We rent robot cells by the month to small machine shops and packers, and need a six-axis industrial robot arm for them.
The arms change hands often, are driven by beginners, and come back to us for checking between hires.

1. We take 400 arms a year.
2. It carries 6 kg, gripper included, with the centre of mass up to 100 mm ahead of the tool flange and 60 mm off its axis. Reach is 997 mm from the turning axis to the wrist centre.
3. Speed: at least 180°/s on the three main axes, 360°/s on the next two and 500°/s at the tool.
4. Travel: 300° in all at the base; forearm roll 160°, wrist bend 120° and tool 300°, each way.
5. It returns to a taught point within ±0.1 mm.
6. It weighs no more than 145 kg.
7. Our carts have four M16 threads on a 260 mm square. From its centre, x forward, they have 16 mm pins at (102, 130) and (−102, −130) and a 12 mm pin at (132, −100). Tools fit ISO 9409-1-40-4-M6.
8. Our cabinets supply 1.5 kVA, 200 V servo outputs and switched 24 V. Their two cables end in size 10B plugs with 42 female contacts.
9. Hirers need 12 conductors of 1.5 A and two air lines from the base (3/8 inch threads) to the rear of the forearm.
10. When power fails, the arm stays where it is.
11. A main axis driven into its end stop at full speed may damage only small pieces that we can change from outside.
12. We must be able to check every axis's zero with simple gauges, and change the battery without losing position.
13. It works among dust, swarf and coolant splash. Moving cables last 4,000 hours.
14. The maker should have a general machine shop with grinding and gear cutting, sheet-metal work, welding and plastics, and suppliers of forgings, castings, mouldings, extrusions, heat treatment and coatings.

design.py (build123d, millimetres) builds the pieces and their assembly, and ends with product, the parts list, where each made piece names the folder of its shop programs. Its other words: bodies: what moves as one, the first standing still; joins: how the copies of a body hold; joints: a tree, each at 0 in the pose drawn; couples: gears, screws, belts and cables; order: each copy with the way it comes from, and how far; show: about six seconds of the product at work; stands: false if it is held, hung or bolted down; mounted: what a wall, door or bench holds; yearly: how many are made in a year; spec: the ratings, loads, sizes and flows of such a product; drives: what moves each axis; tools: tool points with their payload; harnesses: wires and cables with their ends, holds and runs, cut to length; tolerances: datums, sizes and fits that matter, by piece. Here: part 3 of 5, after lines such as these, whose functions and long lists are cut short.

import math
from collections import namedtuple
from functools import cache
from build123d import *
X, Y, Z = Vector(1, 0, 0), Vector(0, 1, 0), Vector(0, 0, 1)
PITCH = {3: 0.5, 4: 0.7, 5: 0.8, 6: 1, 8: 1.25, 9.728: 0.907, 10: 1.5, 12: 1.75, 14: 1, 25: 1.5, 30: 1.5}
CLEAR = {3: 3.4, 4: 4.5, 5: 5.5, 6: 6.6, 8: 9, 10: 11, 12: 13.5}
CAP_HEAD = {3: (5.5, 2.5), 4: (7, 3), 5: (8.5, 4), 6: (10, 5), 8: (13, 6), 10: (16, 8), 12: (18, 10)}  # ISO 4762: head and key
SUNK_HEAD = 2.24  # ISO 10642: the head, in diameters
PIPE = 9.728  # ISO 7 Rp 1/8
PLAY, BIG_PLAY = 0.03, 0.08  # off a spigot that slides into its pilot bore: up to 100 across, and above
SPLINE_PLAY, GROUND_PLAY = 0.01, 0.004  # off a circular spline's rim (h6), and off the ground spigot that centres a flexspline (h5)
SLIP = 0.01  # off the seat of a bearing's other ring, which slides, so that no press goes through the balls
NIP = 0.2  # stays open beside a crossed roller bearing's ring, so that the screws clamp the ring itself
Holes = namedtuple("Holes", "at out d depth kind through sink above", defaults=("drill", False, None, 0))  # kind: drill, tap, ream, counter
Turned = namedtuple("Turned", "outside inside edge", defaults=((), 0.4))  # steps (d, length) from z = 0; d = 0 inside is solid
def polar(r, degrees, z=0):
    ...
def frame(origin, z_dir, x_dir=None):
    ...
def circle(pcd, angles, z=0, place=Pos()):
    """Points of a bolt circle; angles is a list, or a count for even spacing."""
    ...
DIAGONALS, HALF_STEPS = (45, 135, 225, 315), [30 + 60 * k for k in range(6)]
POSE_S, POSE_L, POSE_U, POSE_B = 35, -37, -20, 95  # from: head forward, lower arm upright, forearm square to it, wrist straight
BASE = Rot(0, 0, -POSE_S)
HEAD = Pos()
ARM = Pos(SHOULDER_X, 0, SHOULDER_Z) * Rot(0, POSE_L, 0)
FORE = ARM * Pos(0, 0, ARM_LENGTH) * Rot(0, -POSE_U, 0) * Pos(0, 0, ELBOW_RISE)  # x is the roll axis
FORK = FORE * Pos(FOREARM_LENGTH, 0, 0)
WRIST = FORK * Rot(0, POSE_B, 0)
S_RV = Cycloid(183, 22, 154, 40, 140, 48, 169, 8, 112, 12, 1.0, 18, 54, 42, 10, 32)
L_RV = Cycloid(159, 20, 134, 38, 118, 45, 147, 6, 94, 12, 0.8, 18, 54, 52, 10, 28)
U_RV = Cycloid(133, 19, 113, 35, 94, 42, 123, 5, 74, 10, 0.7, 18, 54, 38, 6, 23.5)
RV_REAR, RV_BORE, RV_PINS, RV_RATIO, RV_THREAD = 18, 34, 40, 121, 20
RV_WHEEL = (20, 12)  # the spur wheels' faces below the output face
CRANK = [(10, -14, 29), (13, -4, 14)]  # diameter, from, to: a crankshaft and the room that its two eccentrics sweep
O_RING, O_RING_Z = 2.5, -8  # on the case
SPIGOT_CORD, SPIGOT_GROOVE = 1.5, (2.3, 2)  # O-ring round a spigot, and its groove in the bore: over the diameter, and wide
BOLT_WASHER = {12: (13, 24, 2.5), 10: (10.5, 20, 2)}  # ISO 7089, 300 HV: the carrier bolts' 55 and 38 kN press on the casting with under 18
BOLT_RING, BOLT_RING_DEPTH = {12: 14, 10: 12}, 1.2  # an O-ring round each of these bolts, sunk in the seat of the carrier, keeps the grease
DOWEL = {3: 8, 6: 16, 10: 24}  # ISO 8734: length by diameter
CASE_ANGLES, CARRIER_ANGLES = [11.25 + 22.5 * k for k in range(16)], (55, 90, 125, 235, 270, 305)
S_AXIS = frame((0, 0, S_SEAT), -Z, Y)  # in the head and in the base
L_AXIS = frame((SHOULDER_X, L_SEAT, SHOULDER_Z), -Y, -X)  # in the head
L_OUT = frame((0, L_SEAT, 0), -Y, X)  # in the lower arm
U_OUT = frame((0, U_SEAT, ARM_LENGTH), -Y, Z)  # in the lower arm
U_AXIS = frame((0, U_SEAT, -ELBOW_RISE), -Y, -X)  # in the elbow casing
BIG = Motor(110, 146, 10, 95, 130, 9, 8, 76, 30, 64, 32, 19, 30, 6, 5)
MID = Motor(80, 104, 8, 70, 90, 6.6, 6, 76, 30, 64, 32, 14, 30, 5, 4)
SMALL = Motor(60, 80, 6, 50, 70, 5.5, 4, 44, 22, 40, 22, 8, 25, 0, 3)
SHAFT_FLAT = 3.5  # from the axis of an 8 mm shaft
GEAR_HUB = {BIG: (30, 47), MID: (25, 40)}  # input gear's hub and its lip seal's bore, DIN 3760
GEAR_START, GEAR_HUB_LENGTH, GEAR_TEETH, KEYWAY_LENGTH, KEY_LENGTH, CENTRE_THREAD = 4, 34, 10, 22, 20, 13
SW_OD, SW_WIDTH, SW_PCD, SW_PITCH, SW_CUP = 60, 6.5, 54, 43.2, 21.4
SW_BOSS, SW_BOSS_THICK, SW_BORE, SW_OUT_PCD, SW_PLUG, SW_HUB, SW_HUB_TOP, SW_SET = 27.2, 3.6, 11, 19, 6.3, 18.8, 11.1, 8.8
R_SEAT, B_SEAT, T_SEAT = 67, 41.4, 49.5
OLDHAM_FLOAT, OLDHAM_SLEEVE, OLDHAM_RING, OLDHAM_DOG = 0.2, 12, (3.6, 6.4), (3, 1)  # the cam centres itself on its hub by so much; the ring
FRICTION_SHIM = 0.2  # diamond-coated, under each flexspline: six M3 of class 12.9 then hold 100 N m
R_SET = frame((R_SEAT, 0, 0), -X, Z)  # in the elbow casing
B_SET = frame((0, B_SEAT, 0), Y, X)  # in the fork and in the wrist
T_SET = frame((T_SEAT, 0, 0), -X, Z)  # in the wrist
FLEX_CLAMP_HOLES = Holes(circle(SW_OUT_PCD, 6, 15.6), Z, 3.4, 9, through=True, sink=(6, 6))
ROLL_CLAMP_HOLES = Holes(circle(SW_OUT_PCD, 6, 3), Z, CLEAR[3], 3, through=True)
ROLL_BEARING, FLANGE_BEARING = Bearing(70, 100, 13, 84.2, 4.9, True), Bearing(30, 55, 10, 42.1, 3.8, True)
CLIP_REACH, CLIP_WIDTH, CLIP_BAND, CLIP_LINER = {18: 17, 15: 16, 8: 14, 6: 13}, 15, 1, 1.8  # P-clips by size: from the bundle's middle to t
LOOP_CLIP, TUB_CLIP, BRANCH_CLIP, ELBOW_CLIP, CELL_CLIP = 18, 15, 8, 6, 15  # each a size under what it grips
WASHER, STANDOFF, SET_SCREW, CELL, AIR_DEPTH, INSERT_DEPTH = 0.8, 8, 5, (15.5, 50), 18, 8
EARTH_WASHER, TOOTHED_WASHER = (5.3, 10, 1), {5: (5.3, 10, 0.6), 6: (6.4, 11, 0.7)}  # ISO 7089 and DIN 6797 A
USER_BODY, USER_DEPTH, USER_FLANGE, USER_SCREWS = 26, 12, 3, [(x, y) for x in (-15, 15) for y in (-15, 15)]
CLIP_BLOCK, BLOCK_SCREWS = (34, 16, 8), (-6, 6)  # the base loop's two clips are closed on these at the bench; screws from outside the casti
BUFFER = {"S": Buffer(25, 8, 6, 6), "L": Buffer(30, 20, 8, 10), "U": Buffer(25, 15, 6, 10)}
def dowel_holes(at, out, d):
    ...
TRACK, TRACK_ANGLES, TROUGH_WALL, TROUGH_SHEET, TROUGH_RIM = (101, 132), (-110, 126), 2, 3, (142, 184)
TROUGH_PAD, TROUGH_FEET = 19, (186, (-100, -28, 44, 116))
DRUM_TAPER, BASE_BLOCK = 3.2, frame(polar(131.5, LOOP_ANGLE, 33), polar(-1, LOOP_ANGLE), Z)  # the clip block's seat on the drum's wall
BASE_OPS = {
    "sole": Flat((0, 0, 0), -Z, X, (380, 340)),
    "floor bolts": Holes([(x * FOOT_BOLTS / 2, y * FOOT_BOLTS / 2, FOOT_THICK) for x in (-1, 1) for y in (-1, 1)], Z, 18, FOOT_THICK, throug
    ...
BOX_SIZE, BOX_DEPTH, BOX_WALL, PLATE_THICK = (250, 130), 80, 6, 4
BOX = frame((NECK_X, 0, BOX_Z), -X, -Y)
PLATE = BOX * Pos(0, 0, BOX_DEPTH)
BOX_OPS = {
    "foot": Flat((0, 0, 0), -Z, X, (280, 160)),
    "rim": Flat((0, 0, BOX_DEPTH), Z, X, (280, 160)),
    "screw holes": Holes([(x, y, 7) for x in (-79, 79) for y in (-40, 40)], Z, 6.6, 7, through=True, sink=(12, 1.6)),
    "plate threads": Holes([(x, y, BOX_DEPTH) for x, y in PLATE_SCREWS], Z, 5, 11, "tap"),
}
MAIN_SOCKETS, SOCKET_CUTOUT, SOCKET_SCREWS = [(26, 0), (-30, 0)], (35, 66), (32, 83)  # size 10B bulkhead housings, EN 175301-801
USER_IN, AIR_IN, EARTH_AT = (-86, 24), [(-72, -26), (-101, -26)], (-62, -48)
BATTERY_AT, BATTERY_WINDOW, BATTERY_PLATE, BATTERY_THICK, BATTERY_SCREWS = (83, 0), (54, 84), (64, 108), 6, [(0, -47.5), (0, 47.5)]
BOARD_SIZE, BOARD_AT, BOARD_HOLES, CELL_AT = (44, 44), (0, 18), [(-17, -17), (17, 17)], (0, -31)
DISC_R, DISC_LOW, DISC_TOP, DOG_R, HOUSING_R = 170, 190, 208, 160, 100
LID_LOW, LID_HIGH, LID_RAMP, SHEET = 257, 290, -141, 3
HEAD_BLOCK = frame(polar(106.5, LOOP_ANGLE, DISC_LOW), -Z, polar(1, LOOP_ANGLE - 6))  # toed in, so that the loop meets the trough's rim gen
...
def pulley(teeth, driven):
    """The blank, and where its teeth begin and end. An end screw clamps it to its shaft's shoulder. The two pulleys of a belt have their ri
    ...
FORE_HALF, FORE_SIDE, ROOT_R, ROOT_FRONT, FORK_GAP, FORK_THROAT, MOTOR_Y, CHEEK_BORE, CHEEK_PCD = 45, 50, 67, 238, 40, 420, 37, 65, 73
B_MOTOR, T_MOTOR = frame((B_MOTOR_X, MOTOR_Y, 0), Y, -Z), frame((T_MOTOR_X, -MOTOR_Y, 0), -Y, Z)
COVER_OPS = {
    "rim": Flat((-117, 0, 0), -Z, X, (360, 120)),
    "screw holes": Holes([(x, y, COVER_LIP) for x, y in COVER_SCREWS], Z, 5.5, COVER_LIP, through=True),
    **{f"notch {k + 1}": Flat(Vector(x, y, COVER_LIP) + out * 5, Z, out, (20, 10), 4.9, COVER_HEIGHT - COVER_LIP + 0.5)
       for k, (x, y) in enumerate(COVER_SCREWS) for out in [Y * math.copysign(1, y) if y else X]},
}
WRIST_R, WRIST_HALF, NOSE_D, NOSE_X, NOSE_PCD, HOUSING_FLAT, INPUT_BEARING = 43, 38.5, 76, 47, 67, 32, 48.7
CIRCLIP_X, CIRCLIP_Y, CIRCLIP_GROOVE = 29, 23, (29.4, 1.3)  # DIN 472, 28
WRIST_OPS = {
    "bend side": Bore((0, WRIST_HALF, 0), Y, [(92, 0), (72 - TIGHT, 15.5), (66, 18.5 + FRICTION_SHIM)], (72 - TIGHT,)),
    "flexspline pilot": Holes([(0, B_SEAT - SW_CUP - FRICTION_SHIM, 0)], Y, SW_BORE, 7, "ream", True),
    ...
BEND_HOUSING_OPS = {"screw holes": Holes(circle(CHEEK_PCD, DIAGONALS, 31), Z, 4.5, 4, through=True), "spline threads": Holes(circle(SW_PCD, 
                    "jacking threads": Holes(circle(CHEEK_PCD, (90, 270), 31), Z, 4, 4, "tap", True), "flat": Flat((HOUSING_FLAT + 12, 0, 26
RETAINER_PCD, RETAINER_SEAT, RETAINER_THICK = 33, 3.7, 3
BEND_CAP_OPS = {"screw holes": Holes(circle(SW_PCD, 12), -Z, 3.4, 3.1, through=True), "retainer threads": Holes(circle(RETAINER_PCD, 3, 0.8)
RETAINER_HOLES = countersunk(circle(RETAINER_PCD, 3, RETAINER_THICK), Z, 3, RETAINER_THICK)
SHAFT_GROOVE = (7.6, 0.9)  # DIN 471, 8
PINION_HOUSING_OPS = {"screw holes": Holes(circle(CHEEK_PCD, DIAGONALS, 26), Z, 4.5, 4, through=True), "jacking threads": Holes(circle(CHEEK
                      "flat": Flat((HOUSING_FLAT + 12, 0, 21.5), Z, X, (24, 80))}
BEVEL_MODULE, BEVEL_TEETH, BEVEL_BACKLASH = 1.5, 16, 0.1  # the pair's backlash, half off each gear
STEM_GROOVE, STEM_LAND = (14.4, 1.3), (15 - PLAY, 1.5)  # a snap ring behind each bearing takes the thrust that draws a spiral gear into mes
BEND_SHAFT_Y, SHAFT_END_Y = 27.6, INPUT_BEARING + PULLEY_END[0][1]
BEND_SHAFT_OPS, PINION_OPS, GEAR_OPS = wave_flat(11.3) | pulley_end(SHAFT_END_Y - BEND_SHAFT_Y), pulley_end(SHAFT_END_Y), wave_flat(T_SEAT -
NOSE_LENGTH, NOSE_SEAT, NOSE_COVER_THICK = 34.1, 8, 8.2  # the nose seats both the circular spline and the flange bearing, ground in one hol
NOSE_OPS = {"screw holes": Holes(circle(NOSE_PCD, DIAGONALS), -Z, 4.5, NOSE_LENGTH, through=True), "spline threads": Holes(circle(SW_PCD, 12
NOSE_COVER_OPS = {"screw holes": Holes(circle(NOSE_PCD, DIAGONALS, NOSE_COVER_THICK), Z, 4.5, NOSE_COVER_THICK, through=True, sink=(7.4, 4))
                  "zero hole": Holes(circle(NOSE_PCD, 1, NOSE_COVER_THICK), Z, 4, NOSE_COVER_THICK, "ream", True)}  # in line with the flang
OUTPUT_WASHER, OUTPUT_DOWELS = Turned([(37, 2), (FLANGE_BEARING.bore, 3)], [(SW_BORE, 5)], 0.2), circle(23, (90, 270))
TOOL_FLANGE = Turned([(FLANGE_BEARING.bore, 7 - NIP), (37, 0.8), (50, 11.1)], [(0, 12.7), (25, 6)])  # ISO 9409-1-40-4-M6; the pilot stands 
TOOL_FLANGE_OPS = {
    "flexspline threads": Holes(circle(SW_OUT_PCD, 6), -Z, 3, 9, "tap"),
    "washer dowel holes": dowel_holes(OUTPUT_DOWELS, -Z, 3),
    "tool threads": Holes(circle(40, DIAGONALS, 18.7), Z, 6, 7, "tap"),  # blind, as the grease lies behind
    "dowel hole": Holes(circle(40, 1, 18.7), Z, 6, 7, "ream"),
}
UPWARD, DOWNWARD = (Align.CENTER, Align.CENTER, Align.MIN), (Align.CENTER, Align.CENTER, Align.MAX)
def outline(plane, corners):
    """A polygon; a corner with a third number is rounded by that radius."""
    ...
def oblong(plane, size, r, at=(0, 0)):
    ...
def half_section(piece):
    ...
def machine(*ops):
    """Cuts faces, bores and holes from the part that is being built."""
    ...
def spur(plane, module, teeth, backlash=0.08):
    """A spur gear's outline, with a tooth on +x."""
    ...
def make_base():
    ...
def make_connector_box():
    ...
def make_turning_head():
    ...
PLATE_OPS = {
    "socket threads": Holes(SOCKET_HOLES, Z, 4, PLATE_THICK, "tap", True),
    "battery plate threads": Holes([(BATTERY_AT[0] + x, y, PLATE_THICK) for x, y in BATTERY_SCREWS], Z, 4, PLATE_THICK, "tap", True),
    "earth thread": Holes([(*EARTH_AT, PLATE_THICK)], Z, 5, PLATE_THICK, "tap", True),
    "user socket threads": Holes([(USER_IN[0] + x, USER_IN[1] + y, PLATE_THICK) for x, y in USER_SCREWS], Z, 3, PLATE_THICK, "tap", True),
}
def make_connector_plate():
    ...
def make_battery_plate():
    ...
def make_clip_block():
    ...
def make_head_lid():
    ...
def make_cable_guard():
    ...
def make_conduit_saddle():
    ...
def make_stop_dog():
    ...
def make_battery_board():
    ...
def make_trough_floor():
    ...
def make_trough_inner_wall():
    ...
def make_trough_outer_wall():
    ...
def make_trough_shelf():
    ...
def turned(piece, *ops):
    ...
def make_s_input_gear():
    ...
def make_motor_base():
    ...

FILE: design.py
def make_tool_flange():
    return turned(TOOL_FLANGE, *TOOL_FLANGE_OPS.values())


def groove_centre(teeth):
    return round(pitch_radius(teeth) - BELT_LAND - GROOVE[1] + GROOVE[0] / 2, 2)


def toothed_pulley(teeth, driven):
    blank, (low, high) = pulley(teeth, driven)
    with BuildPart() as wheel:
        revolve(half_section(blank), Axis.Z)
        with BuildSketch(Plane.XY.offset(low)):
            with PolarLocations(groove_centre(teeth) + 1, teeth):
                SlotCenterToCenter(2, GROOVE[0])
        extrude(amount=high - low, mode=Mode.SUBTRACT)
        if driven:
            Box(PULLEY_KEYWAY[1], PULLEY_KEY[0], 10, align=(Align.MIN, Align.CENTER, Align.MIN), mode=Mode.SUBTRACT)
        else:
            machine(PULLEY_SET_SCREW)
    return wheel.part


def make_bend_pulley():
    return toothed_pulley(B_BELT.driven, True)


def make_bend_motor_pulley():
    return toothed_pulley(B_BELT.driver, False)


def make_twist_pulley():
    return toothed_pulley(T_BELT.driven, True)


def make_twist_motor_pulley():
    return toothed_pulley(T_BELT.driver, False)


# ================================================================ Bought units

def rod(d, z0, z1, mode=Mode.ADD):
    """A cylinder on the z axis of the part that is being built."""
    with Locations((0, 0, (z0 + z1) / 2)):
        Cylinder(d / 2, abs(z1 - z0), mode=mode)


def polygon_bar(flats, sides, z0, z1, mode=Mode.ADD, plane=Plane.XY):
    with BuildSketch(plane.offset(z0)) as section:
        RegularPolygon(flats / 2, sides, major_radius=False, rotation=180 / sides)
    extrude(section.sketch, z1 - z0, mode=mode)


def crank_offset(rv):
    return rv.module * (rv.pinion + rv.wheel) / 2


def cycloid_parting(rv, gap):
    """Where carrier and case meet: seal lands, the two angular-contact main bearings, and the discs in their ring of pins."""
    r, top = rv.carrier / 2 + gap, rv.face - RV_WHEEL[0] - 1.5
    return [(r, 3 - RV_REAR + gap), (r - 9, 12 - RV_REAR + gap), (r - 9, -2 - gap), (r - 2, -2 - gap), (r - 2, top - 6 + gap), (r - 9, top - 6 + gap), (r - 9, top - 2 - gap),
            (r - 7, top - gap), (r, top - gap)]


def make_cycloid_case(rv):
    r, groove = (rv.body - BIG_PLAY) / 2, rv.body / 2 - 0.8 * O_RING
    with BuildPart() as case:
        revolve(outline(Plane.XZ, [(rv.carrier / 2 + PLAY, -RV_REAR), *cycloid_parting(rv, PLAY), (rv.carrier / 2 + PLAY, rv.front), (r - 1, rv.front), (r, rv.front - 1), (r, rv.thick),
                                   (rv.flange / 2, rv.thick), (rv.flange / 2, 0), (r, 0), (r, O_RING_Z + 1.7), (groove, O_RING_Z + 1.7), (groove, O_RING_Z - 1.7), (r, O_RING_Z - 1.7),
                                   (r, 1 - RV_REAR), (r - 1, -RV_REAR)]), Axis.Z)
        machine(Holes(circle(rv.pcd, CASE_ANGLES, rv.thick), Z, CLEAR[rv.screw], rv.thick, through=True))
    return case.part


def make_cycloid_carrier(rv):
    r = (rv.carrier - BIG_PLAY) / 2
    with BuildPart() as carrier:
        revolve(outline(Plane.XZ, [(RV_BORE / 2, -RV_REAR), (r, -RV_REAR), *cycloid_parting(rv, -BIG_PLAY / 2), (r, rv.face - 0.6), (r - 0.6, rv.face), (RV_BORE / 2, rv.face)]), Axis.Z)
        with PolarLocations(crank_offset(rv), 2):
            rod(rv.module * (rv.wheel + 2) + 1.2, rv.face - RV_WHEEL[0] - 1, rv.face, Mode.SUBTRACT)
            for d, z0, z1 in CRANK:
                rod(d + 0.06, z0 - 0.05, z1 + 0.05, Mode.SUBTRACT)
        with Locations(*circle(rv.out_pcd, CARRIER_ANGLES)):
            rod(rv.out_screw, rv.face - RV_THREAD, rv.face, Mode.SUBTRACT)
        machine(dowel_holes(circle(2 * rv.dowel_r, [270], rv.face), Z, rv.dowel))
    return carrier.part


@cache
def make_cycloid_crank(rv):
    with BuildPart() as crank:
        extrude(spur(Plane.XY.offset(rv.face - RV_WHEEL[0]), rv.module, rv.wheel), RV_WHEEL[0] - RV_WHEEL[1])
        for step in CRANK:
            rod(*step)
    return crank.part


def make_o_ring(rv):
    with BuildPart() as ring:
        Torus(rv.body / 2 - 0.3 * O_RING, O_RING / 2)
    return ring.part


def make_spigot_o_ring(d):
    with BuildPart() as ring:
        Torus(d / 2 + SPIGOT_GROOVE[0] / 4, SPIGOT_CORD / 2)
    return ring.part


def motor_shell(motor, z0, z1):
    if motor is SMALL:
        rod(motor.square - 2, z0, z1)
    else:
        polygon_bar(motor.square - 2, 8, z0, z1)


def motor_sockets(motor):
    """The mouths of the power and the encoder socket; both look along +y."""
    back = -motor.stator - motor.brake
    if motor is SMALL:
        return Vector(8.5, motor.cap / 2, back - 6), Vector(-7, motor.cap / 2, back - 6)
    return Vector(motor.square / 2 + 12, 22, 18 - motor.stator), Vector(motor.cap / 2 + 9, 18, back - motor.encoder / 2)


def angled_socket(mouth, d, depth, pins):
    with Locations((mouth.X - 3, 0, mouth.Z)):
        Box(d + 9, d + 5, d + 3)
    with Locations(frame(mouth, Y)):
        rod(d, -mouth.Y, 0)
        rod(d - 3, -depth, 0, Mode.SUBTRACT)
        with PolarLocations(d / 4.5, pins):
            rod(1, -depth, -1)


@cache
def make_motor_stator(motor):
    with BuildPart() as stator:
        rod(motor.corner, -motor.flange, 0)
        Box(motor.square, motor.square, 2 * motor.flange, mode=Mode.INTERSECT)
        motor_shell(motor, -motor.stator, -motor.flange)
        chamfer(stator.faces().sort_by(Axis.Z)[0].edges(), 0.6)
        rod(motor.pilot - PLAY, 0, 3)
        with Locations(*circle(motor.pcd, DIAGONALS)):
            rod(motor.hole, -motor.flange, 0, Mode.SUBTRACT)
        rod(motor.shaft + 4.06, -motor.stator, 3, Mode.SUBTRACT)
        rod(motor.square / 2 + 1, 10 - motor.stator, -12, Mode.SUBTRACT)
        if motor is not SMALL:
            angled_socket(motor_sockets(motor)[0], 17, 10, 6)
    return stator.part


@cache
def make_motor_brake(motor):
    middle = -motor.stator - motor.brake / 2
    with BuildPart() as brake:
        motor_shell(motor, -motor.stator - motor.brake, -motor.stator)
        chamfer(brake.faces().sort_by(Axis.Z)[0].edges(), motor.square / 40)
        rod(motor.shaft + 5, -motor.stator - motor.brake, -motor.stator, Mode.SUBTRACT)
        rod(0.6 * motor.square + 2, middle - 1.7, middle + 1.7, Mode.SUBTRACT)
    return brake.part


@cache
def make_motor_encoder(motor):
    back = -motor.stator - motor.brake
    with BuildPart() as cap:
        rod(motor.cap, back - motor.encoder, back)
        fillet(cap.faces().sort_by(Axis.Z)[0].edges(), motor.cap / 16)
        if motor is SMALL:
            for mouth, wide in zip(motor_sockets(motor), (14, 17)):
                with Locations(frame(mouth, Y, X)):
                    Box(wide, 11, 10, align=DOWNWARD)
                    Box(wide - 3.8, 7.2, 6, align=DOWNWARD, mode=Mode.SUBTRACT)
        else:
            angled_socket(motor_sockets(motor)[1], 12, 9, 8)
        rod(0.6 * motor.cap + 2, back - 12, back, Mode.SUBTRACT)
    return cap.part


def key_seat(motor):
    """The floor of the keyway in the motor's shaft, DIN 6885."""
    return frame((motor.shaft / 2 - motor.key / 2 - 0.5, 0, GEAR_START + 1 + KEY_LENGTH / 2), X, Z)


@cache
def make_key(width, length=KEY_LENGTH):
    with BuildPart() as key:
        with BuildSketch():
            SlotOverall(length, width)
        extrude(amount=width)
    return key.part


@cache
def make_motor_rotor(motor):
    """Shaft, magnets, brake disc and encoder disc."""
    back, middle = -motor.stator - motor.brake, -motor.stator - motor.brake / 2
    with BuildPart() as rotor:
        rod(motor.shaft - 0.01, back - 10, motor.reach)
        chamfer(rotor.faces().sort_by(Axis.Z)[-1].edges(), 0.4)
        rod(motor.shaft + 4, middle, 3)
        rod(motor.square / 2, 10.1 - motor.stator, -12.1)
        rod(0.6 * motor.square, middle - 1.5, middle + 1.5)
        rod(0.6 * motor.cap, back - 10, back - 8.5)
        rod(motor.centre, motor.reach - CENTRE_THREAD, motor.reach, Mode.SUBTRACT)
        if motor.key:
            add(key_seat(motor) * make_key(motor.key), mode=Mode.SUBTRACT)
        else:
            with Locations((SHAFT_FLAT, 0, 5)):
                Box(1, motor.shaft, motor.reach, align=(Align.MIN, Align.CENTER, Align.MIN), mode=Mode.SUBTRACT)
    return rotor.part


@cache
def make_circular_spline():  # the set's fine teeth are drawn as smooth faces and its oval cam round
    return turned(Turned([(SW_OD - SPLINE_PLAY, SW_WIDTH)], [(SW_PITCH, SW_WIDTH)]), Holes(circle(SW_PCD, 12, SW_WIDTH), Z, 3.5, SW_WIDTH, through=True))


@cache
def make_flexspline():
    r, boss, low = SW_PITCH / 2 - 0.15, SW_BOSS / 2, -SW_CUP
    with BuildPart() as cup:
        revolve(outline(Plane.XZ, [(SW_BORE / 2, low), (boss, low), (boss, low + 0.5), (r - 0.3, low + 0.5, 2), (r - 0.3, -0.5), (r, 0), (r, SW_WIDTH), (r - 0.8, SW_WIDTH),
                                   (r - 0.8, low + 1, 1.5), (boss, low + 1), (boss, low + SW_BOSS_THICK), (SW_BORE / 2, low + SW_BOSS_THICK)]), Axis.Z)
        machine(Holes(circle(SW_OUT_PCD, 6, low), -Z, 3.5, SW_BOSS_THICK, through=True))
    return cup.part


@cache
def make_wave_generator():
    """The cam with its bearing; two dogs on it reach into the Oldham ring."""
    bore, room, floor = OLDHAM_SLEEVE / 2 + OLDHAM_FLOAT, SW_HUB / 2 + 2 * OLDHAM_FLOAT, OLDHAM_RING[0]
    with BuildPart() as plug:
        revolve(outline(Plane.XZ, [(0, 1), (bore + 1, 1), (bore + 1, 0), (20.6, 0), (20.6, SW_PLUG), (18.9, SW_PLUG), (18.9, 3), (16.5, 3), (16.5, SW_PLUG), (room, SW_PLUG), (room, floor), (0, floor)]), Axis.Z)
        with Locations((0, 0, floor)):
            Box(OLDHAM_DOG[0], 2 * room + 1, OLDHAM_DOG[1], align=UPWARD)
        rod(2 * bore, 0, SW_PLUG, Mode.SUBTRACT)
        with Locations(*circle(35.4, 23, 3.2)):
            Sphere(1.5)
    return plug.part


@cache
def make_oldham_ring():
    with BuildPart() as ring:
        rod(SW_HUB, *OLDHAM_RING)
        rod(OLDHAM_SLEEVE + 2 * OLDHAM_FLOAT, *OLDHAM_RING, Mode.SUBTRACT)
        with Locations(*[Location((0, 0, z), angle) for z, angle in zip(OLDHAM_RING, (90, 0))]):
            Box(SW_HUB + 1, OLDHAM_DOG[0] + SLIP, 2 * OLDHAM_DOG[1] + 0.1, mode=Mode.SUBTRACT)
    return ring.part


@cache
def make_wave_hub():  # the snap ring that keeps the cam on it is drawn as a collar
    with BuildPart() as hub:
        rod(OLDHAM_SLEEVE + 2, 0, 1)
        rod(OLDHAM_SLEEVE, 0, OLDHAM_RING[1])
        rod(SW_HUB, OLDHAM_RING[1], SW_HUB_TOP)
        with Locations((0, 0, OLDHAM_RING[1])):
            Box(SW_HUB - 0.4, *OLDHAM_DOG, align=DOWNWARD)
        rod(8, 0, SW_HUB_TOP, Mode.SUBTRACT)
        with Locations(frame((0, 0, SW_SET), X), frame((0, 0, SW_SET), -Y)):
            rod(3, 0, SW_HUB, Mode.SUBTRACT)
    return hub.part


def race(bearing, inner):
    """Half section of a bearing's ring, with the V of the rollers' track or the groove of the balls."""
    if not bearing.roller:  # miniature bearings are two plain rings
        gap = (bearing.bore + 0.32 * (bearing.outside - bearing.bore)) / 2
        r0, r1, edge = (gap, bearing.bore / 2, -0.15) if inner else (gap + 0.2, bearing.outside / 2, 0.3)
        return outline(Plane.XZ, [(r0, 0), (r1 - edge, 0), (r1, abs(edge)), (r1, bearing.width - abs(edge)), (r1 - edge, bearing.width), (r0, bearing.width)])
    edge, seat, mid = min(0.5, bearing.width / 25), (bearing.bore if inner else bearing.outside) / 2, bearing.width / 2
    sign, pitch = 1 if inner else -1, bearing.pitch / 2
    land = pitch - sign * (0.25 if bearing.crossed else 0.3 * bearing.roller)
    with BuildSketch(Plane.XZ) as section:
        with BuildLine():
            Polyline((seat, edge), (seat + sign * edge, 0), (land, 0), (land, bearing.width), (seat + sign * edge, bearing.width), (seat, bearing.width - edge), close=True)
        make_face()
        with Locations((pitch, mid)):  # the row of balls or rollers is drawn as one ridge on the inner ring
            size, mode = (bearing.roller, Mode.ADD) if inner else (bearing.roller + 0.08, Mode.SUBTRACT)
            if bearing.crossed:
                Rectangle(size, size, rotation=45, mode=mode)
            else:
                Circle(size / 2, mode=mode)
    return section.sketch


@cache
def make_inner_ring(bearing):
    with BuildPart() as ring:
        revolve(race(bearing, True), Axis.Z)
    return ring.part


@cache
def make_outer_ring(bearing):
    with BuildPart() as ring:
        revolve(race(bearing, False), Axis.Z)
        if bearing.flange:
            with BuildSketch(Plane.XY.offset(bearing.width)):
                Circle(bearing.flange[0] / 2)
                Circle(bearing.outside / 2 - 1, mode=Mode.SUBTRACT)
            extrude(amount=-bearing.flange[1])
    return ring.part


@cache
def make_lip_seal(shaft, bore, width):  # DIN 3760, with the grease toward +z; lip and rim are drawn as fitted, without their oversize
    r, room = shaft / 2, (bore - shaft) / 2
    shell = [(0.93, 0), (1, 0.1), (1, 0.9), (0.93, 1), (0.76, 1), (0.72, 0.95), (0.72, 0.28)]
    lip = [(0.3, 0.28), (0.25, 0.42), (0.4, 0.62), (0.36, 0.88), (0.23, 0.95), (0, 0.72), (0.2, 0.28), (0.22, 0)]
    with BuildPart() as seal:
        revolve(outline(Plane.XZ, [(r + a * room, b * width) for a, b in shell + lip]), Axis.Z)
    return seal.part


def make_circlip():  # DIN 472, 28 x 1.2
    outer = CIRCLIP_GROOVE[0] / 2
    with BuildPart() as ring:
        with BuildSketch():
            Circle(outer)
            with Locations((0, -0.6)):
                Circle(outer - 2.3, mode=Mode.SUBTRACT)
            with Locations((-4.7, -11), (4.7, -11)):
                Circle(2)
                Circle(1, mode=Mode.SUBTRACT)
            Rectangle(5.6, 2 * outer, align=(Align.CENTER, Align.MAX), mode=Mode.SUBTRACT)
        extrude(amount=1.2)
    return ring.part


@cache
def make_shaft_circlip():  # DIN 471, 8 x 0.8
    inner = SHAFT_GROOVE[0] / 2
    with BuildPart() as ring:
        with BuildSketch():
            with Locations((0, 0.3)):
                Circle(inner + 1.2)
            with Locations((-2.1, -4.6), (2.1, -4.6)):
                RectangleRounded(2.4, 4.6, 0.9)
            with Locations((-2.1, -5.5), (2.1, -5.5)):
                Circle(0.6, mode=Mode.SUBTRACT)
            Circle(inner, mode=Mode.SUBTRACT)
            Rectangle(1.8, 2 * inner, align=(Align.CENTER, Align.MAX), mode=Mode.SUBTRACT)
        extrude(amount=0.8)
    return ring.part


@cache
def make_stem_ring():  # SW 15, without lugs
    with BuildPart() as ring:
        with BuildSketch():
            Circle(STEM_GROOVE[0] / 2 + 1.5)
            Circle(STEM_GROOVE[0] / 2, mode=Mode.SUBTRACT)
            Rectangle(2.5, STEM_GROOVE[0], align=(Align.CENTER, Align.MAX), mode=Mode.SUBTRACT)
        extrude(amount=1.2)
    return ring.part


def make_belt(belt):
    """The driven pulley is at the origin and the motor's toward -x."""
    big, small, span = pitch_radius(belt.driven), pitch_radius(belt.driver), centres(belt)
    wrap, half = math.pi / 2 + math.asin((big - small) / span), belt.teeth * BELT_PITCH / 2

    def at(s, inward):
        s = (s + half) % (2 * half) - half
        run = abs(s) - big * wrap
        if half - abs(s) < small * (math.pi - wrap):
            p = polar(small - inward, 180 - math.degrees((half - abs(s)) / small)) - X * span
        else:
            p = polar(big - inward, math.degrees(min(abs(s) / big, wrap))) + polar(max(run, 0), math.degrees(wrap) + 90)
        return p.X, math.copysign(p.Y, s)

    tooth = [(-s, h) for s, h in BELT_TOOTH[::-1]] + BELT_TOOTH
    a, b = big * wrap, half - small * (math.pi - wrap)
    with BuildPart() as loop:
        with BuildSketch():
            with BuildLine():
                ThreePointArc(*[at(s, -BELT_BACK) for s in (-a, 0, a)])
                ThreePointArc(*[at(s, -BELT_BACK) for s in (b, half, -b)])
                for side in (1, -1):
                    Line(at(side * a, -BELT_BACK), at(side * b, -BELT_BACK))
            make_face()
            Polygon(*[at(k * BELT_PITCH + s, BELT_LAND + h) for k in range(belt.teeth) for s, h in tooth], align=None, mode=Mode.SUBTRACT)
        extrude(amount=BELT_WIDTH / 2, both=True)
    return loop.part


@cache
def make_screw(d, length):  # ISO 4762
    head, key = CAP_HEAD[d]
    with BuildPart() as screw:
        revolve(outline(Plane.XZ, [(0, -length), (0.38 * d, -length), (d / 2, 0.12 * d - length), (d / 2, 0), (head / 2, 0), (head / 2, 0.9 * d), (0.45 * head, d), (0, d)]), Axis.Z)
        polygon_bar(key, 6, 0.45 * d, d, Mode.SUBTRACT)
    return screw.part


@cache
def make_button_screw(d, length):  # ISO 7380
    with BuildPart() as screw:
        with BuildSketch(Plane.XZ):
            with BuildLine():
                Polyline((0.42 * d, 0.55 * d), (0, 0.55 * d), (0, -length), (0.38 * d, -length), (d / 2, 0.12 * d - length), (d / 2, 0), (0.95 * d, 0), (0.95 * d, 0.1 * d))
                RadiusArc((0.42 * d, 0.55 * d), (0.95 * d, 0.1 * d), 1.1 * d)
            make_face()
        revolve(axis=Axis.Z)
        polygon_bar(2 * d / 3, 6, 0.2 * d, d, Mode.SUBTRACT)
    return screw.part


@cache
def make_sunk_screw(d, length):  # ISO 10642
    r = SUNK_HEAD * d / 2
    with BuildPart() as screw:
        revolve(outline(Plane.XZ, [(0, -length), (0.38 * d, -length), (d / 2, 0.12 * d - length), (d / 2, d / 2 - r), (r, 0), (0, 0)]), Axis.Z)
        polygon_bar(CAP_HEAD[d][1] - 0.5, 6, -0.4 * d, 0, Mode.SUBTRACT)
    return screw.part


@cache
def make_plug(d, length, key):
    """A set screw or a pipe plug."""
    with BuildPart() as plug:
        rod(d, -length, 0)
        chamfer(plug.faces().sort_by(Axis.Z)[0].edges(), 0.7 * PITCH[d])
        polygon_bar(key, 6, -0.4 * length, 0, Mode.SUBTRACT)
    return plug.part


@cache
def make_washer(bore=4.3, outside=9, thick=WASHER):
    return turned(Turned([(outside, thick)], [(bore, thick)], 0))


@cache
def make_toothed_washer(d):  # drawn pressed flat
    bore, outside, thick = TOOTHED_WASHER[d]
    with BuildPart() as washer:
        with BuildSketch():
            Circle(outside / 2)
            Circle(bore / 2, mode=Mode.SUBTRACT)
            with PolarLocations(outside / 2, 8):
                Rectangle(2.4, 1.4, mode=Mode.SUBTRACT)
        extrude(amount=thick)
    return washer.part


@cache
def make_bolt_ring(d):
    with BuildPart() as ring:
        Torus((BOLT_RING[d] + SPIGOT_CORD) / 2, SPIGOT_CORD / 2)
    return ring.part


@cache
def make_friction_shim():
    return turned(Turned([(27, FRICTION_SHIM)], [(SW_BORE + 0.2, FRICTION_SHIM)], 0), Holes(circle(SW_OUT_PCD, 6), -Z, 3.5, FRICTION_SHIM, through=True))


@cache
def make_dowel(d):  # m6
    return turned(Turned([(d + 0.01, DOWEL[d])], edge=d / 12))


@cache
def make_nut(d, flats, height):
    with BuildPart() as nut:
        polygon_bar(flats, 6, 0, height)
        rod(d, 0, height, Mode.SUBTRACT)
    return nut.part


@cache
def make_standoff(d=3, flats=5.5, length=STANDOFF, stud=6):
    with BuildPart() as standoff:
        polygon_bar(flats, 6, 0, length)
        rod(d, -stud, 0)
        rod(d, length - stud, length, Mode.SUBTRACT)
    return standoff.part


@cache
def make_buffer_stud(size):
    with BuildPart() as stud:
        rod(size.stud, -size.reach, 0)
        rod(size.d - 2, 0, 1.5)
    return stud.part


@cache
def make_buffer_pad(size):
    r = size.d / 2
    with BuildPart() as pad:
        revolve(outline(Plane.XZ, [(0, 1.5), (r - 1, 1.5), (r - 1, 0), (r, 0), (r - 1.2, size.high, 1.2), (0, size.high)]), Axis.Z)
    return pad.part


def clip_height(d):
    return d / 2 + CLIP_LINER + CLIP_BAND


@cache
def make_clip_band(d):
    """A P-clip: the bundle runs along y, the screw stands toward +x."""
    r, bend, upper, end = clip_height(d) - CLIP_BAND / 2, 2, 1.5 * CLIP_BAND + 0.05, CLIP_REACH[d] + 7
    fall = math.degrees(math.asin((clip_height(d) - upper - bend) / (r + bend)))
    knee = polar(r + bend, fall).X
    with BuildPart() as band:
        with BuildLine(Plane.XZ) as path:
            Line((end, CLIP_BAND / 2), (0, CLIP_BAND / 2))
            CenterArc((0, clip_height(d)), r, -90, -270 - fall)
            CenterArc((knee, upper + bend), bend, 180 - fall, 90 + fall)
            Line((knee, upper), (end, upper))
        with BuildSketch(Plane((end, 0, CLIP_BAND / 2), Y, -X)):
            Rectangle(CLIP_WIDTH, CLIP_BAND)
        sweep(path=path.line)
        with Locations((CLIP_REACH[d], 0)):
            rod(6.4, 0, 3, Mode.SUBTRACT)
        fillet(band.edges().filter_by(Axis.Z).group_by(Axis.X)[-1], 6)
    return band.part


@cache
def make_clip_liner(d):
    with BuildPart() as liner:
        with BuildSketch(Plane.YZ):
            with Locations((0, CLIP_BAND + CLIP_LINER / 2)):
                Rectangle(CLIP_WIDTH + 2.4, CLIP_LINER)
        revolve(axis=Axis((0, 0, clip_height(d)), Y), revolution_arc=345)
    return liner.part


@cache
def make_bush(bore, outside, length):
    """A split rubber bush that grips a bundle in a hole; its collar lies on z = 0. It is drawn squeezed to the hole"""
    with BuildPart() as bush:
        revolve(outline(Plane.XZ, [(bore / 2, -length), (outside / 2 - 0.6, -length), (outside / 2, 1 - length), (outside / 2, 0), (outside / 2 + 2, 0), (outside / 2 + 2, 2.5, 1), (bore / 2, 2.5, 1)]), Axis.Z)
    return bush.part


def make_hatch_gland():
    """A split cable gland, whose halves close round their rubber insert. It is drawn in one"""
    d, flats, reach, head = HATCH_GLAND
    with BuildPart() as gland:
        polygon_bar(flats, 6, 0, head / 2)
        rod(flats - 2, 0, head)
        fillet(gland.faces().sort_by(Axis.Z)[-1].edges(), 3)
        rod(d, -reach, 0)
        rod(HATCH_BUSH[1], -HATCH_BUSH[2] / 2, HATCH_BUSH[2] / 2, Mode.SUBTRACT)
        rod(2 * HATCH_BUSH[0], -reach, head, Mode.SUBTRACT)
    return gland.part


@cache
def make_air_union():
    """A bulkhead union: Rc 3/8 outside, a push-in collet for 6 mm hose inside."""
    with BuildPart() as union:
        polygon_bar(21, 6, 0, 16)
        rod(14, -AIR_DEPTH + 3, 0)
        rod(10, -AIR_DEPTH, 0)
        for d, z0, z1 in ((16.662, 5, 16), (4, -AIR_DEPTH, 5), (6, -AIR_DEPTH, -4)):
            rod(d, z0, z1, Mode.SUBTRACT)
    return union.part


@cache
def make_socket_housing():
    """Size 10B bulkhead housing with its locking lever."""
    with BuildPart() as housing:
        extrude(oblong(Plane.XY, (43, 93), 4), 4)
        extrude(oblong(Plane.XY, (43, 73), 5), 28)
        extrude(oblong(Plane.XY, SOCKET_CUTOUT, 2), 28, mode=Mode.SUBTRACT)
        for y in (-36.5, 38):
            extrude(outline(Plane.XZ.offset(-y), [(-4, 15, 3), (26, 15), (26, 26), (-4, 23, 3)]), 1.5, -Y)
        with Locations((24.5, 0, 20.5)):
            Box(3, 73, 11)
        with GridLocations(*SOCKET_SCREWS, 2, 2):
            rod(4.5, 0, 4, Mode.SUBTRACT)
    return housing.part


@cache
def make_socket_insert():
    """Male, as the robot is the load: the cabinet's cables end in shrouded sockets."""
    with BuildPart() as insert:
        extrude(oblong(Plane.XY.offset(-INSERT_DEPTH), (33, 50), 2), INSERT_DEPTH + 24)
        extrude(oblong(Plane.XY.offset(12), SOCKET_CUTOUT, 2), 3)
        extrude(oblong(Plane.XY.offset(15), (30, 47), 1), 9, mode=Mode.SUBTRACT)
        with GridLocations(4.8, 6, 6, 7):
            rod(1.6, 15, 23)
    return insert.part


@cache
def make_user_socket():
    with BuildPart() as socket:
        extrude(oblong(Plane.XY, (37, 37), 3.5), USER_FLANGE)
        for step in ((USER_BODY, -USER_DEPTH, 0), (30, USER_FLANGE, 15)):
            rod(*step)
        rod(26, 5, 15, Mode.SUBTRACT)
        with Locations(*USER_SCREWS):
            rod(CLEAR[3], 0, USER_FLANGE, Mode.SUBTRACT)
        with Locations((0, 0), *circle(10, 5), *circle(19, 11)):
            Box(1.4, 1.4, 12, align=UPWARD)
    return socket.part


@cache
def make_socket_cap():
    with BuildPart() as cap:
        revolve(outline(Plane.XZ, [(15, 3), (18, 3), (18, 19, 4), (0, 19), (0, 16), (15, 16)]), Axis.Z)
        with PolarLocations(18.6, 16):
            rod(3, 3, 19, Mode.SUBTRACT)
    return cap.part


def make_cell():
    with BuildPart() as cell:
        Cylinder(CELL[0] / 2, CELL[1])
        fillet(cell.edges().filter_by(GeomType.CIRCLE), 1)
    return cell.part


# ================================================================ Where everything stands

def up(z):
    return Pos(0, 0, z)


FLIP = Rot(180, 0, 0)
MAIN = {"S": (S_RV, MID), "L": (L_RV, BIG), "U": (U_RV, MID)}
CASE = {"S": S_AXIS, "L": L_AXIS, "U": FORE * U_AXIS}
CARRIER = {"S": BASE * S_AXIS, "L": ARM * L_OUT, "U": ARM * U_OUT}
MOTOR_BASE_AT = up(MOTOR_BASE_Z)
MOTOR = {"S": CASE["S"] * up(-S_RV.gap) * Rot(0, 0, -90), "L": CASE["L"] * up(-L_RV.gap), "U": CASE["U"] * up(-U_RV.gap),
         "R": FORE * frame((R_MOTOR_X, 0, 0), X, -Y), "B": FORE * B_MOTOR, "T": FORE * T_MOTOR}
ROTOR = {**{a: CARRIER[a] * up(-MAIN[a][0].gap) for a in MAIN}, "R": MOTOR["R"] * Rot(0, 0, -45), "B": MOTOR["B"] * Rot(0, 0, 90), "T": MOTOR["T"] * Rot(0, 0, 90)}
SPLINE = {"R": FORE * R_SET, "B": FORK * B_SET, "T": WRIST * T_SET}
FLEX = {"R": SPLINE["R"], "B": WRIST * B_SET * Rot(0, 0, HALF_STEPS[0]), "T": SPLINE["T"]}
CLAMP, ROLL_CLAMP_AT = {a: FLEX[a] * up(-SW_CUP - 3) for a in "BT"}, FLEX["R"] * up(SW_BOSS_THICK - SW_CUP)
PILOT = {a: CLAMP[a] * up(10.6) for a in "BT"}
BEND_SIDE, TWIST_SIDE = FORK * frame((0, 0, 0), Y, X), FORK * frame((0, 0, 0), -Y, X)
BEVEL_GEAR = WRIST * frame((0, 0, 0), X, -Y) * Rot(0, 0, 180 / BEVEL_TEETH - POSE_B)
WAVE_SPACER_AT = ROTOR["R"] * up(3)
WAVE = {"R": WAVE_SPACER_AT * up(WAVE_SPACER.outside[0][1] + SW_HUB_TOP) * FLIP, "B": BEND_SIDE * up(B_SEAT + SW_PLUG) * FLIP, "T": BEVEL_GEAR * up(T_SEAT - SW_PLUG)}
PULLEY = {a: side * up(INPUT_BEARING + 15) * FLIP for a, side in (("B", BEND_SIDE), ("T", TWIST_SIDE))}
MOTOR_PULLEY = {a: ROTOR[a] * up(3) for a in "BT"}
PULLEY_KEYS = {a: side * frame(Vector(PINION_OPS["keyway"].at[0]), X, Z) * up(-PINION_OPS["keyway"].depth) for a, side in (("B", BEND_SIDE), ("T", TWIST_SIDE))}
ENDS = {"R": ("R rotor", WAVE["R"] * FLIP), "B pulley": ("B input", BEND_SIDE * up(SHAFT_END_Y + NIP)), "T pulley": ("T pinion", TWIST_SIDE * up(SHAFT_END_Y + NIP)),
        **{f"{a} motor": (f"{a} rotor", ROTOR[a] * up(SMALL.reach + NIP)) for a in "BT"}}  # body, and the face under the end washer
ROLL, TWIST = FORE * frame((0, 0, 0), X, Y), WRIST * frame((0, 0, 0), X, Z)
ROLL_PLATE_AT, ROLL_SHAFT_AT, ROLL_BEARING_AT = ROLL * up(R_MOTOR_X), ROLL * up(R_SEAT + SW_CUP + FRICTION_SHIM - ROLL_SPIGOT), ROLL * up(ROLL_BEARING_X)
ROLL_HUB_AT, ROLL_RING_AT = ROLL_BEARING_AT * up(ROLL_SEAT + NIP), ROLL_BEARING_AT * up(ROLL_BEARING.width)
BRACKET_AT = ROLL_PLATE_AT * up(-BRACKET_POST[2] - BRACKET_SHEET)
BEND_HOUSING_AT, BEND_CAP_AT, PINION_HOUSING_AT = BEND_SIDE * up(23), BEND_SIDE * up(B_SEAT + SW_WIDTH), TWIST_SIDE * up(28)
RETAINER_AT = BEND_CAP_AT * up(RETAINER_SEAT)
NOSE_COVER_AT, OUTPUT_WASHER_AT = TWIST * up(NOSE_X + NOSE_LENGTH + NIP), TWIST * up(T_SEAT + SW_CUP + FRICTION_SHIM)
FLANGE_AT = OUTPUT_WASHER_AT * up(OUTPUT_WASHER.outside[0][1])
TOOL_FLANGE_AT = FLANGE_AT * up(OUTPUT_WASHER.outside[1][1] + NIP)
COVERS = [side * up(FORE_SIDE) for side in (BEND_SIDE, TWIST_SIDE)]
PANEL = BASE * PLATE * up(PLATE_THICK)
BATTERY_OUT = PANEL * Pos(*BATTERY_AT)
BATTERY_IN = BATTERY_OUT * Rot(0, 180, 0)
BOARD = BATTERY_IN * Pos(*BOARD_AT, STANDOFF)
HATCH_OUT, USER_SOCKET = FORE * HATCH * up(PLATE_THICK), FORE * frame(USER_OUT, -Y, X)
USER_SOCKETS = [PANEL * Pos(*USER_IN), USER_SOCKET]
AIR_UNIONS = [PANEL * Pos(*at) for at in AIR_IN] + [HATCH_OUT * Pos(*at) for at in HATCH_PORTS[1:]]
DOG_AT, GUARD_AT, INLET_AT = Pos(DOG_R, 0, DISC_LOW), frame((0, GUARD_Y, 0), -Y, X), FORE * INLET
CONDUIT_GLAND_AT, HATCH_GLAND_AT = INLET_AT * up(-GLAND_SPIGOT), HATCH_OUT * Pos(*HATCH_PORTS[0])
CLIP_POST_SEAT = FORE * frame(CLIP_POST_AT, Y, Z) * up(-CASING_OPS["clip post thread"].sink[1])
EARTHS = [BASE * PLATE * frame((*EARTH_AT, 0), -Z, X), *[BASE * frame(at, -X, Z) for at in BASE_OPS["earth threads"].at]]  # bare spots; the wire leaves along x
SADDLES = [GUARD_SADDLE, ARM * ARM_SADDLE]
BUSHES = [FORE * frame((BULKHEAD_X, *WRIST_HOLE), X), FORE * frame((ROLL_BEARING_X - 8, *ROLL_HOLE), -X)]
FEED_BUSH_AT = FORE * frame((BULKHEAD_X, *FEED_HOLE), X)

BUFFERS = {"S": [DOG_AT * frame((0, side * DOG[3] / 2, DOG_PAD), Y * side) for side in (1, -1)], "L": [ARM * seat for seat in L_STOPS], "U": [ARM * seat for seat in U_STOPS]}
BUFFER_NAME = {"S": "Buffer", "L": "L buffer", "U": "U buffer"}
BLOCKS = {"Base": BASE * BASE_BLOCK, "Head": HEAD_BLOCK}
SPIGOTS = {name: place * frame(groove.at, groove.out) * up(groove.width / 2) for name, place, groove in (
    ("S carrier", BASE, BASE_OPS["O-ring groove"]), ("Motor base", HEAD, HEAD_OPS["O-ring groove"]),
    ("L carrier", ARM, ARM_OPS["shoulder O-ring groove"]), ("U carrier", ARM, ARM_OPS["elbow O-ring groove"]))}
CLIPS = {  # size, body, place
    "Base clip": (LOOP_CLIP, "base", BLOCKS["Base"] * up(CLIP_BLOCK[2])),
    "Head clip": (LOOP_CLIP, "head", BLOCKS["Head"] * up(CLIP_BLOCK[2])),
    "Tub clip": (TUB_CLIP, "head", frame(polar(TUB_CLIP_R, TUB_CLIP_ANGLE, KERB_TOP), Z, polar(-1, TUB_CLIP_ANGLE))),
    "Guard clip": (TUB_CLIP, "head", GUARD_BLOCK * Pos(GUARD_CLIP_X, 0, CLIP_BLOCK[2]) * Rot(0, 0, -45) * Pos(-CLIP_REACH[TUB_CLIP], 0)),
    "Branch clip": (BRANCH_CLIP, "head", frame((*BRANCH_AT, DISC_TOP), Z, Y)),
    "Elbow clip": (ELBOW_CLIP, "casing", CLIP_POST_SEAT * Pos(-CLIP_REACH[ELBOW_CLIP], 0, CLIP_POST[2])),
    "Battery clip": (CELL_CLIP, "base", BATTERY_IN * frame((*CELL_AT, 0), Z, Y)),
}


def seats(place, holes, grip=0):
    """Where the screws' heads bear: grip above the holes' mouths, or on the floors of their counterbores."""
    return [place * frame(at, holes.out) * up(grip - (holes.sink[1] if holes.sink else 0)) for at in holes.at]


def motor_seats(axis, motor, lift=0):
    return [MOTOR[axis] * frame(at, -Z) for at in circle(motor.pcd, DIAGONALS, -motor.flange - lift)]


Screws = namedtuple("Screws", "d length body places")
SCREWS = {  # all go in with thread locker, but for those of the covers, the earth and the grease ports
    "Box screw": Screws(6, 16, "base", seats(BASE * BOX, BOX_OPS["screw holes"], TOOTHED_WASHER[6][2])),  # their toothed washers bond the box to the base
    "Trough screw": Screws(5, 12, "base", seats(BASE, BASE_OPS["trough threads"], TROUGH_SHEET)),
    "Connector plate screw": Screws(5, 12, "base", seats(BASE * BOX, BOX_OPS["plate threads"], PLATE_THICK)),
    "Socket screw": Screws(4, 8, "base", seats(BASE * PLATE, PLATE_OPS["socket threads"], 4)),
    "Battery plate screw": Screws(4, 10, "base", seats(BASE * PLATE, PLATE_OPS["battery plate threads"], BATTERY_THICK)),
    "Board screw": Screws(3, 6, "base", [BOARD * Pos(x, y, 1.6) for x, y in BOARD_HOLES]),
    **{name: Screws(5, length, "base", [spot * up(EARTH_WASHER[2] + TOOTHED_WASHER[5][2]) for spot in spots])  # the ring terminals under their washers are not drawn
       for name, length, spots in (("Earth screw", 8, EARTHS[:1]), ("Base earth screw", 12, EARTHS[1:]))},
    "S carrier bolt": Screws(12, 40, "base", seats(BASE, BASE_OPS["carrier bolts"], BOLT_WASHER[12][2])),
    "Base block screw": Screws(5, 20, "base", seats(BASE, BASE_OPS["clip block screws"])),
    "Head block screw": Screws(5, 20, "head", seats(HEAD, HEAD_OPS["clip block screws"])),
    "Base socket screw": Screws(3, 8, "base", seats(BASE * PLATE, PLATE_OPS["user socket threads"], USER_FLANGE)),
    "Elbow socket screw": Screws(3, 10, "casing", seats(FORE, CASING_OPS["socket threads"], USER_FLANGE)),
    "S case screw": Screws(8, 35, "head", seats(HEAD, HEAD_OPS["S case threads"], S_RV.thick)),
    "Motor base screw": Screws(5, 12, "head", seats(MOTOR_BASE_AT, MOTOR_BASE_OPS["screw holes"])),
    "S motor screw": Screws(6, 20, "head", motor_seats("S", MID)),
    "Dog screw": Screws(8, 25, "head", seats(DOG_AT, DOG_OPS["screw holes"])),
    "Lid screw": Screws(5, 10, "head", seats(HEAD, HEAD_OPS["lid threads"], SHEET)),
    "Guard screw": Screws(6, 12, "head", seats(HEAD, HEAD_OPS["guard threads"], SHEET)),
    "Guard saddle screw": Screws(5, 12, "head", seats(GUARD_SADDLE, SADDLE_THREADS, SHEET)),
    "Guard block screw": Screws(6, 10, "head", [GUARD_BLOCK * Pos(x, y, -SHEET) * FLIP for x, y, z in GUARD_BLOCK_OPS["fixing threads"].at]),
    "L case screw": Screws(6, 30, "head", seats(HEAD, HEAD_OPS["L case threads"], L_RV.thick)),
    "L motor screw": Screws(8, 25, "head", motor_seats("L", BIG)),
    "L carrier bolt": Screws(12, 30, "arm", seats(ARM, ARM_OPS["shoulder bolts"], BOLT_WASHER[12][2])),
    "U carrier bolt": Screws(10, 30, "arm", seats(ARM, ARM_OPS["elbow bolts"], BOLT_WASHER[10][2])),
    "Arm saddle screw": Screws(5, 25, "arm", seats(ARM, ARM_OPS["saddle screws"])),
    "U case screw": Screws(5, 30, "casing", seats(FORE, CASING_OPS["U case threads"], U_RV.thick)),
    "U motor screw": Screws(6, 20, "casing", motor_seats("U", MID)),
    "Hatch screw": Screws(4, 10, "casing", seats(FORE, CASING_OPS["hatch threads"], PLATE_THICK)),
    "Gland screw": Screws(4, 16, "casing", seats(CONDUIT_GLAND_AT, GLAND_HOLES)),
    "Drum screw": Screws(3, 6, "casing", seats(ROLL, DRUM_HOLES)),
    "Bracket screw": Screws(3, 6, "casing", [BRACKET_AT * Pos(at) * FLIP for at in BRACKET_SCREWS]),
    "Rear cover screw": Screws(4, 16, "casing", seats(FORE, CASING_OPS["cover threads"], REAR_LIP)),
    "R spline screw": Screws(3, 12, "casing", seats(FORE, CASING_OPS["spline threads"], SW_WIDTH)),
    "R plate screw": Screws(4, 25, "casing", seats(ROLL_PLATE_AT, ROLL_PLATE_OPS["screw holes"])),
    "R motor screw": Screws(4, 16, "casing", motor_seats("R", SMALL, lift=WASHER)),
    "Bearing ring screw": Screws(5, 20, "casing", seats(ROLL_RING_AT, ROLL_RING_OPS["screw holes"])),
    "R grease screw": Screws(6, 6, "casing", seats(FORE, CASING_OPS["grease inlet"])),
    "R vent screw": Screws(5, 6, "casing", seats(FORE, CASING_OPS["grease vent"])),
    "R outlet screw": Screws(6, 6, "casing", seats(FORE, CASING_OPS["gear grease outlet"])),
    "R port screw": Screws(6, 6, "casing", [seat for k in (1, 2) for seat in seats(ROLL_PLATE_AT, ROLL_PLATE_OPS[f"grease port {k}"])]),
    **{f"{name} end screw": Screws(3, 8, owner, [face * up(END_WASHER[2])]) for name, (owner, face) in ENDS.items()},
    "R flexspline screw": Screws(3, 12, "forearm", seats(ROLL_CLAMP_AT, ROLL_CLAMP_HOLES)),
    "Spool screw": Screws(4, 8, "forearm", seats(ROLL, SPOOL_HOLE)),
    "Roll hub screw": Screws(6, 25, "forearm", seats(ROLL_HUB_AT, ROLL_HUB_OPS["screw holes"])),
    "Forearm bolt": Screws(8, 25, "forearm", [FORE * frame((ROOT_FRONT, y, z), X) for y, z in FOREARM_BOLTS]),
    "B motor screw": Screws(5, 25, "forearm", motor_seats("B", SMALL)),
    "T motor screw": Screws(5, 25, "forearm", motor_seats("T", SMALL)),
    "Bend housing screw": Screws(4, 12, "forearm", seats(BEND_HOUSING_AT, BEND_HOUSING_OPS["screw holes"])),
    "Pinion housing screw": Screws(4, 12, "forearm", seats(PINION_HOUSING_AT, PINION_HOUSING_OPS["screw holes"])),
    "B spline screw": Screws(3, 14, "forearm", seats(BEND_HOUSING_AT, BEND_HOUSING_OPS["spline threads"], SW_WIDTH + BEND_CAP_OPS["screw holes"].depth)),
    "Retainer screw": Screws(3, 6, "forearm", seats(RETAINER_AT, RETAINER_HOLES)),
    "B cover screw": Screws(5, 12, "forearm", seats(COVERS[0], COVER_OPS["screw holes"])),
    "T cover screw": Screws(5, 12, "forearm", seats(COVERS[1], COVER_OPS["screw holes"])),
    "B flexspline screw": Screws(3, 14, "wrist", seats(CLAMP["B"], FLEX_CLAMP_HOLES)),
    "T spline screw": Screws(3, 12, "wrist", seats(TWIST * up(NOSE_X), NOSE_OPS["spline threads"], SW_WIDTH)),
    "Nose screw": Screws(4, 50, "wrist", seats(NOSE_COVER_AT, NOSE_COVER_OPS["screw holes"])),
    "Wrist grease screw": Screws(6, 6, "wrist", seats(WRIST, WRIST_OPS["grease ports"])),
    "B grease screw": Screws(6, 6, "wrist", seats(WRIST, WRIST_OPS["bend grease inlet"])),
    "T flexspline screw": Screws(3, 20, "flange", seats(CLAMP["T"], FLEX_CLAMP_HOLES)),
    **{f"{a} gear screw": Screws(MAIN[a][1].centre, length, f"{a} rotor", [CARRIER[a] * up(MAIN[a][0].face - RV_WHEEL[1] + 1)]) for a, length in zip(MAIN, (60, 65, 50))},
    **{f"{name} screw": Screws(6, 12 if name in ("Tub clip", "Branch clip") else 8, link_name, [place * Pos(CLIP_REACH[d], 0, 2 * CLIP_BAND + 0.05)]) for name, (d, link_name, place) in CLIPS.items()},
}
HEADLESS = ("R vent screw", "R outlet screw", "R port screw", "B grease screw")  # flush plugs, with thread sealant
BUTTON_HEADS, SUNK_HEADS = ("T spline screw", "Spool screw", "Drum screw", "Trough screw", *[f"{name} end screw" for name in ENDS]), ("Retainer screw", "Gland screw")
HIGH_TENSILE = ("Dog screw", *[f"{a} carrier bolt" for a in MAIN], *[f"{a} flexspline screw" for a in FLEX])  # class 12.9
DOWELS = {  # body, the piece that it is pressed into, that piece's place, and its holes
    "S dowel": ("base", "Base", BASE, BASE_OPS["carrier dowel hole"]),
    "L dowel": ("arm", "Lower arm", ARM, ARM_OPS["shoulder dowel hole"]),
    "U dowel": ("arm", "Lower arm", ARM, ARM_OPS["elbow dowel hole"]),
    "Dog dowel": ("head", "Stop dog", DOG_AT, DOG_OPS["dowel hole"]),
    "Forearm dowel": ("forearm", "Roll hub", ROLL_HUB_AT, ROLL_HUB_OPS["dowel hole"]),
    "Flange dowel": ("flange", "Tool flange", TOOL_FLANGE_AT, TOOL_FLANGE_OPS["washer dowel holes"]),
}
SET_SCREWS = {  # body and places; each tip bears on its shaft, the first on the flat; all go in with thread locker
    **{f"{a} wave set screw": (owner, [WAVE[a] * frame(out * (r + SET_SCREW) + Z * SW_SET, out) for out, r in ((X, SHAFT_FLAT), (-Y, 3.99))])
       for a, owner in (("R", "R rotor"), ("B", "B input"), ("T", "T input"))},
    **{f"{a} motor set screw": (f"{a} rotor", [MOTOR_PULLEY[a] * frame((SHAFT_FLAT + SET_SCREW, 0, PULLEY_SET_SCREW.at[0][2]), X)]) for a in "BT"},
}


def screws(name):
    d, length, owner, places = SCREWS[name]
    headed = make_button_screw if name in BUTTON_HEADS else make_sunk_screw if name in SUNK_HEADS else make_screw
    return [place * (make_plug(d, length, d / 2) if name in HEADLESS else headed(d, length)) for place in places]


def dowels(name):
    owner, piece, place, holes = DOWELS[name]
    return [seat * make_dowel(holes.d) for seat in seats(place, holes, -DOWEL[holes.d] / 2)]


def bolt_washers(axis):
    bolts = SCREWS[f"{axis} carrier bolt"]
    return [seat * FLIP * make_washer(*BOLT_WASHER[bolts.d]) for seat in bolts.places]


def bolt_rings(axis):
    rv = MAIN[axis][0]
    return [CARRIER[axis] * Pos(at) * make_bolt_ring(rv.out_screw) for at in circle(rv.out_pcd, CARRIER_ANGLES, rv.face + BOLT_RING_DEPTH / 2)]


def set_screws(name):
    return [place * make_plug(3, SET_SCREW, 1.5) for place in SET_SCREWS[name][1]]


def cranks(axis):
    rv = MAIN[axis][0]
    return [CARRIER[axis] * Pos(side * crank_offset(rv), 0) * Rot(0, 0, 180 / rv.wheel) * make_cycloid_crank(rv) for side in (1, -1)]


def grease_plugs(place, holes):
    return [seat * make_plug(PIPE, 8, 5) for seat in seats(place, holes)]


if __name__ == "__main__":
    assembly = Compound(children=[
        BASE * make_base(),  # Base-1
        BASE * BOX * make_connector_box(),  # Connector box-1
        BASE * PLATE * make_connector_plate(),  # Connector plate-1
        *[PANEL * Pos(*at) * Rot(0, 0, 180) * make_socket_housing() for at in MAIN_SOCKETS],  # Socket housing
        *[PANEL * Pos(*at) * make_socket_insert() for at in MAIN_SOCKETS],  # Socket insert
        *[place * make_user_socket() for place in USER_SOCKETS],  # User socket
        *[place * make_socket_cap() for place in USER_SOCKETS],  # Socket cap
        *screws("Base socket screw"),  # Base socket screw
        *screws("Elbow socket screw"),  # Elbow socket screw
        *[place * make_air_union() for place in AIR_UNIONS],  # Air union
        *[place * up(-PLATE_THICK) * FLIP * make_nut(14, 17, 4) for place in AIR_UNIONS],  # Union nut
        BATTERY_OUT * make_battery_plate(),  # Battery plate-1
        BOARD * make_battery_board(),  # Battery board-1
        *[BOARD * Pos(x, y, -STANDOFF) * make_standoff() for x, y in BOARD_HOLES],  # Standoff
        BATTERY_IN * frame((*CELL_AT, clip_height(CELL_CLIP)), X) * make_cell(),  # Battery-1
        CLIPS["Battery clip"][2] * make_clip_band(CELL_CLIP),  # Battery clip band-1
        CLIPS["Battery clip"][2] * make_clip_liner(CELL_CLIP),  # Battery clip liner-1
        *screws("Battery clip screw"),  # Battery clip screw
        CLIPS["Base clip"][2] * make_clip_band(LOOP_CLIP),  # Base clip band-1
        CLIPS["Base clip"][2] * make_clip_liner(LOOP_CLIP),  # Base clip liner-1
        *screws("Base clip screw"),  # Base clip screw
        *[place * make_clip_block() for place in BLOCKS.values()],  # Clip block
        *screws("Base block screw"),  # Base block screw
        *screws("Head block screw"),  # Head block screw
        *grease_plugs(BASE, BASE_OPS["drain port"]),  # Base grease plug
        BASE * up(TROUGH_PAD) * make_trough_floor(),  # Trough floor-1
        BASE * make_trough_inner_wall(),  # Trough inner wall-1
        BASE * make_trough_outer_wall(),  # Trough outer wall-1
        BASE * make_trough_shelf(),  # Trough shelf-1
        *screws("Trough screw"),  # Trough screw
        *[spot * make_washer(*EARTH_WASHER) for spot in EARTHS],  # Earth washer
        *[spot * up(EARTH_WASHER[2]) * make_toothed_washer(5) for spot in EARTHS],  # Earth lock washer
        *[seat * FLIP * make_toothed_washer(6) for seat in SCREWS["Box screw"].places],  # Box lock washer
        *screws("Box screw"),  # Box screw
        *screws("Connector plate screw"),  # Connector plate screw
        *screws("Socket screw"),  # Socket screw
        *screws("Battery plate screw"),  # Battery plate screw
        *screws("Board screw"),  # Board screw
        *screws("Earth screw"),  # Earth screw
        *screws("Base earth screw"),  # Base earth screw

        CASE["S"] * make_cycloid_case(S_RV),  # S reducer case-1
        CARRIER["S"] * make_cycloid_carrier(S_RV),  # S reducer carrier-1
        *cranks("S"),  # S reducer crank
        CASE["S"] * up(O_RING_Z) * make_o_ring(S_RV),  # S O-ring-1
        *screws("S case screw"),  # S case screw
        *screws("S carrier bolt"),  # S carrier bolt
        SPIGOTS["S carrier"] * make_spigot_o_ring(S_RV.carrier),  # S carrier O-ring-1
        *bolt_rings("S"),  # S bolt seal
        *bolt_washers("S"),  # S bolt washer
        *dowels("S dowel"),  # S dowel
        MOTOR["S"] * up(5) * make_lip_seal(*GEAR_HUB[MID], 7),  # S input seal-1
        MOTOR["S"] * make_motor_stator(MID),  # S motor stator-1
        MOTOR["S"] * make_motor_brake(MID),  # S motor brake-1
        MOTOR["S"] * make_motor_encoder(MID),  # S motor encoder-1
        ROTOR["S"] * make_motor_rotor(MID),  # S motor rotor-1
        *screws("S motor screw"),  # S motor screw
        ROTOR["S"] * key_seat(MID) * make_key(MID.key),  # S key-1
        ROTOR["S"] * up(GEAR_START) * make_s_input_gear(),  # S input gear-1
        *screws("S gear screw"),  # S gear screw
        HEAD * make_turning_head(),  # Turning head-1
        HEAD * make_head_lid(),  # Head lid-1
        GUARD_AT * make_cable_guard(),  # Cable guard-1
        DOG_AT * make_stop_dog(),  # Stop dog-1
        *[place * make_conduit_saddle() for place in SADDLES],  # Conduit saddle
        *[place * make_buffer_stud(BUFFER["S"]) for place in BUFFERS["S"]],  # Buffer stud
        *[place * make_buffer_pad(BUFFER["S"]) for place in BUFFERS["S"]],  # Buffer pad
        *dowels("Dog dowel"),  # Dog dowel
        MOTOR_BASE_AT * make_motor_base(),  # Motor base-1
        SPIGOTS["Motor base"] * make_spigot_o_ring(108),  # Motor base O-ring-1
        *screws("Motor base screw"),  # Motor base screw
        *grease_plugs(HEAD, HEAD_OPS["S grease port"]),  # S grease plug
        CLIPS["Head clip"][2] * make_clip_band(LOOP_CLIP),  # Head clip band-1
        CLIPS["Head clip"][2] * make_clip_liner(LOOP_CLIP),  # Head clip liner-1
        *screws("Head clip screw"),  # Head clip screw
        CLIPS["Tub clip"][2] * make_clip_band(TUB_CLIP),  # Tub clip band-1
        CLIPS["Tub clip"][2] * make_clip_liner(TUB_CLIP),  # Tub clip liner-1
        *screws("Tub clip screw"),  # Tub clip screw
        CLIPS["Branch clip"][2] * make_clip_band(BRANCH_CLIP),  # Branch clip band-1
        CLIPS["Branch clip"][2] * make_clip_liner(BRANCH_CLIP),  # Branch clip liner-1
        *screws("Branch clip screw"),  # Branch clip screw
        *screws("Dog screw"),  # Dog screw
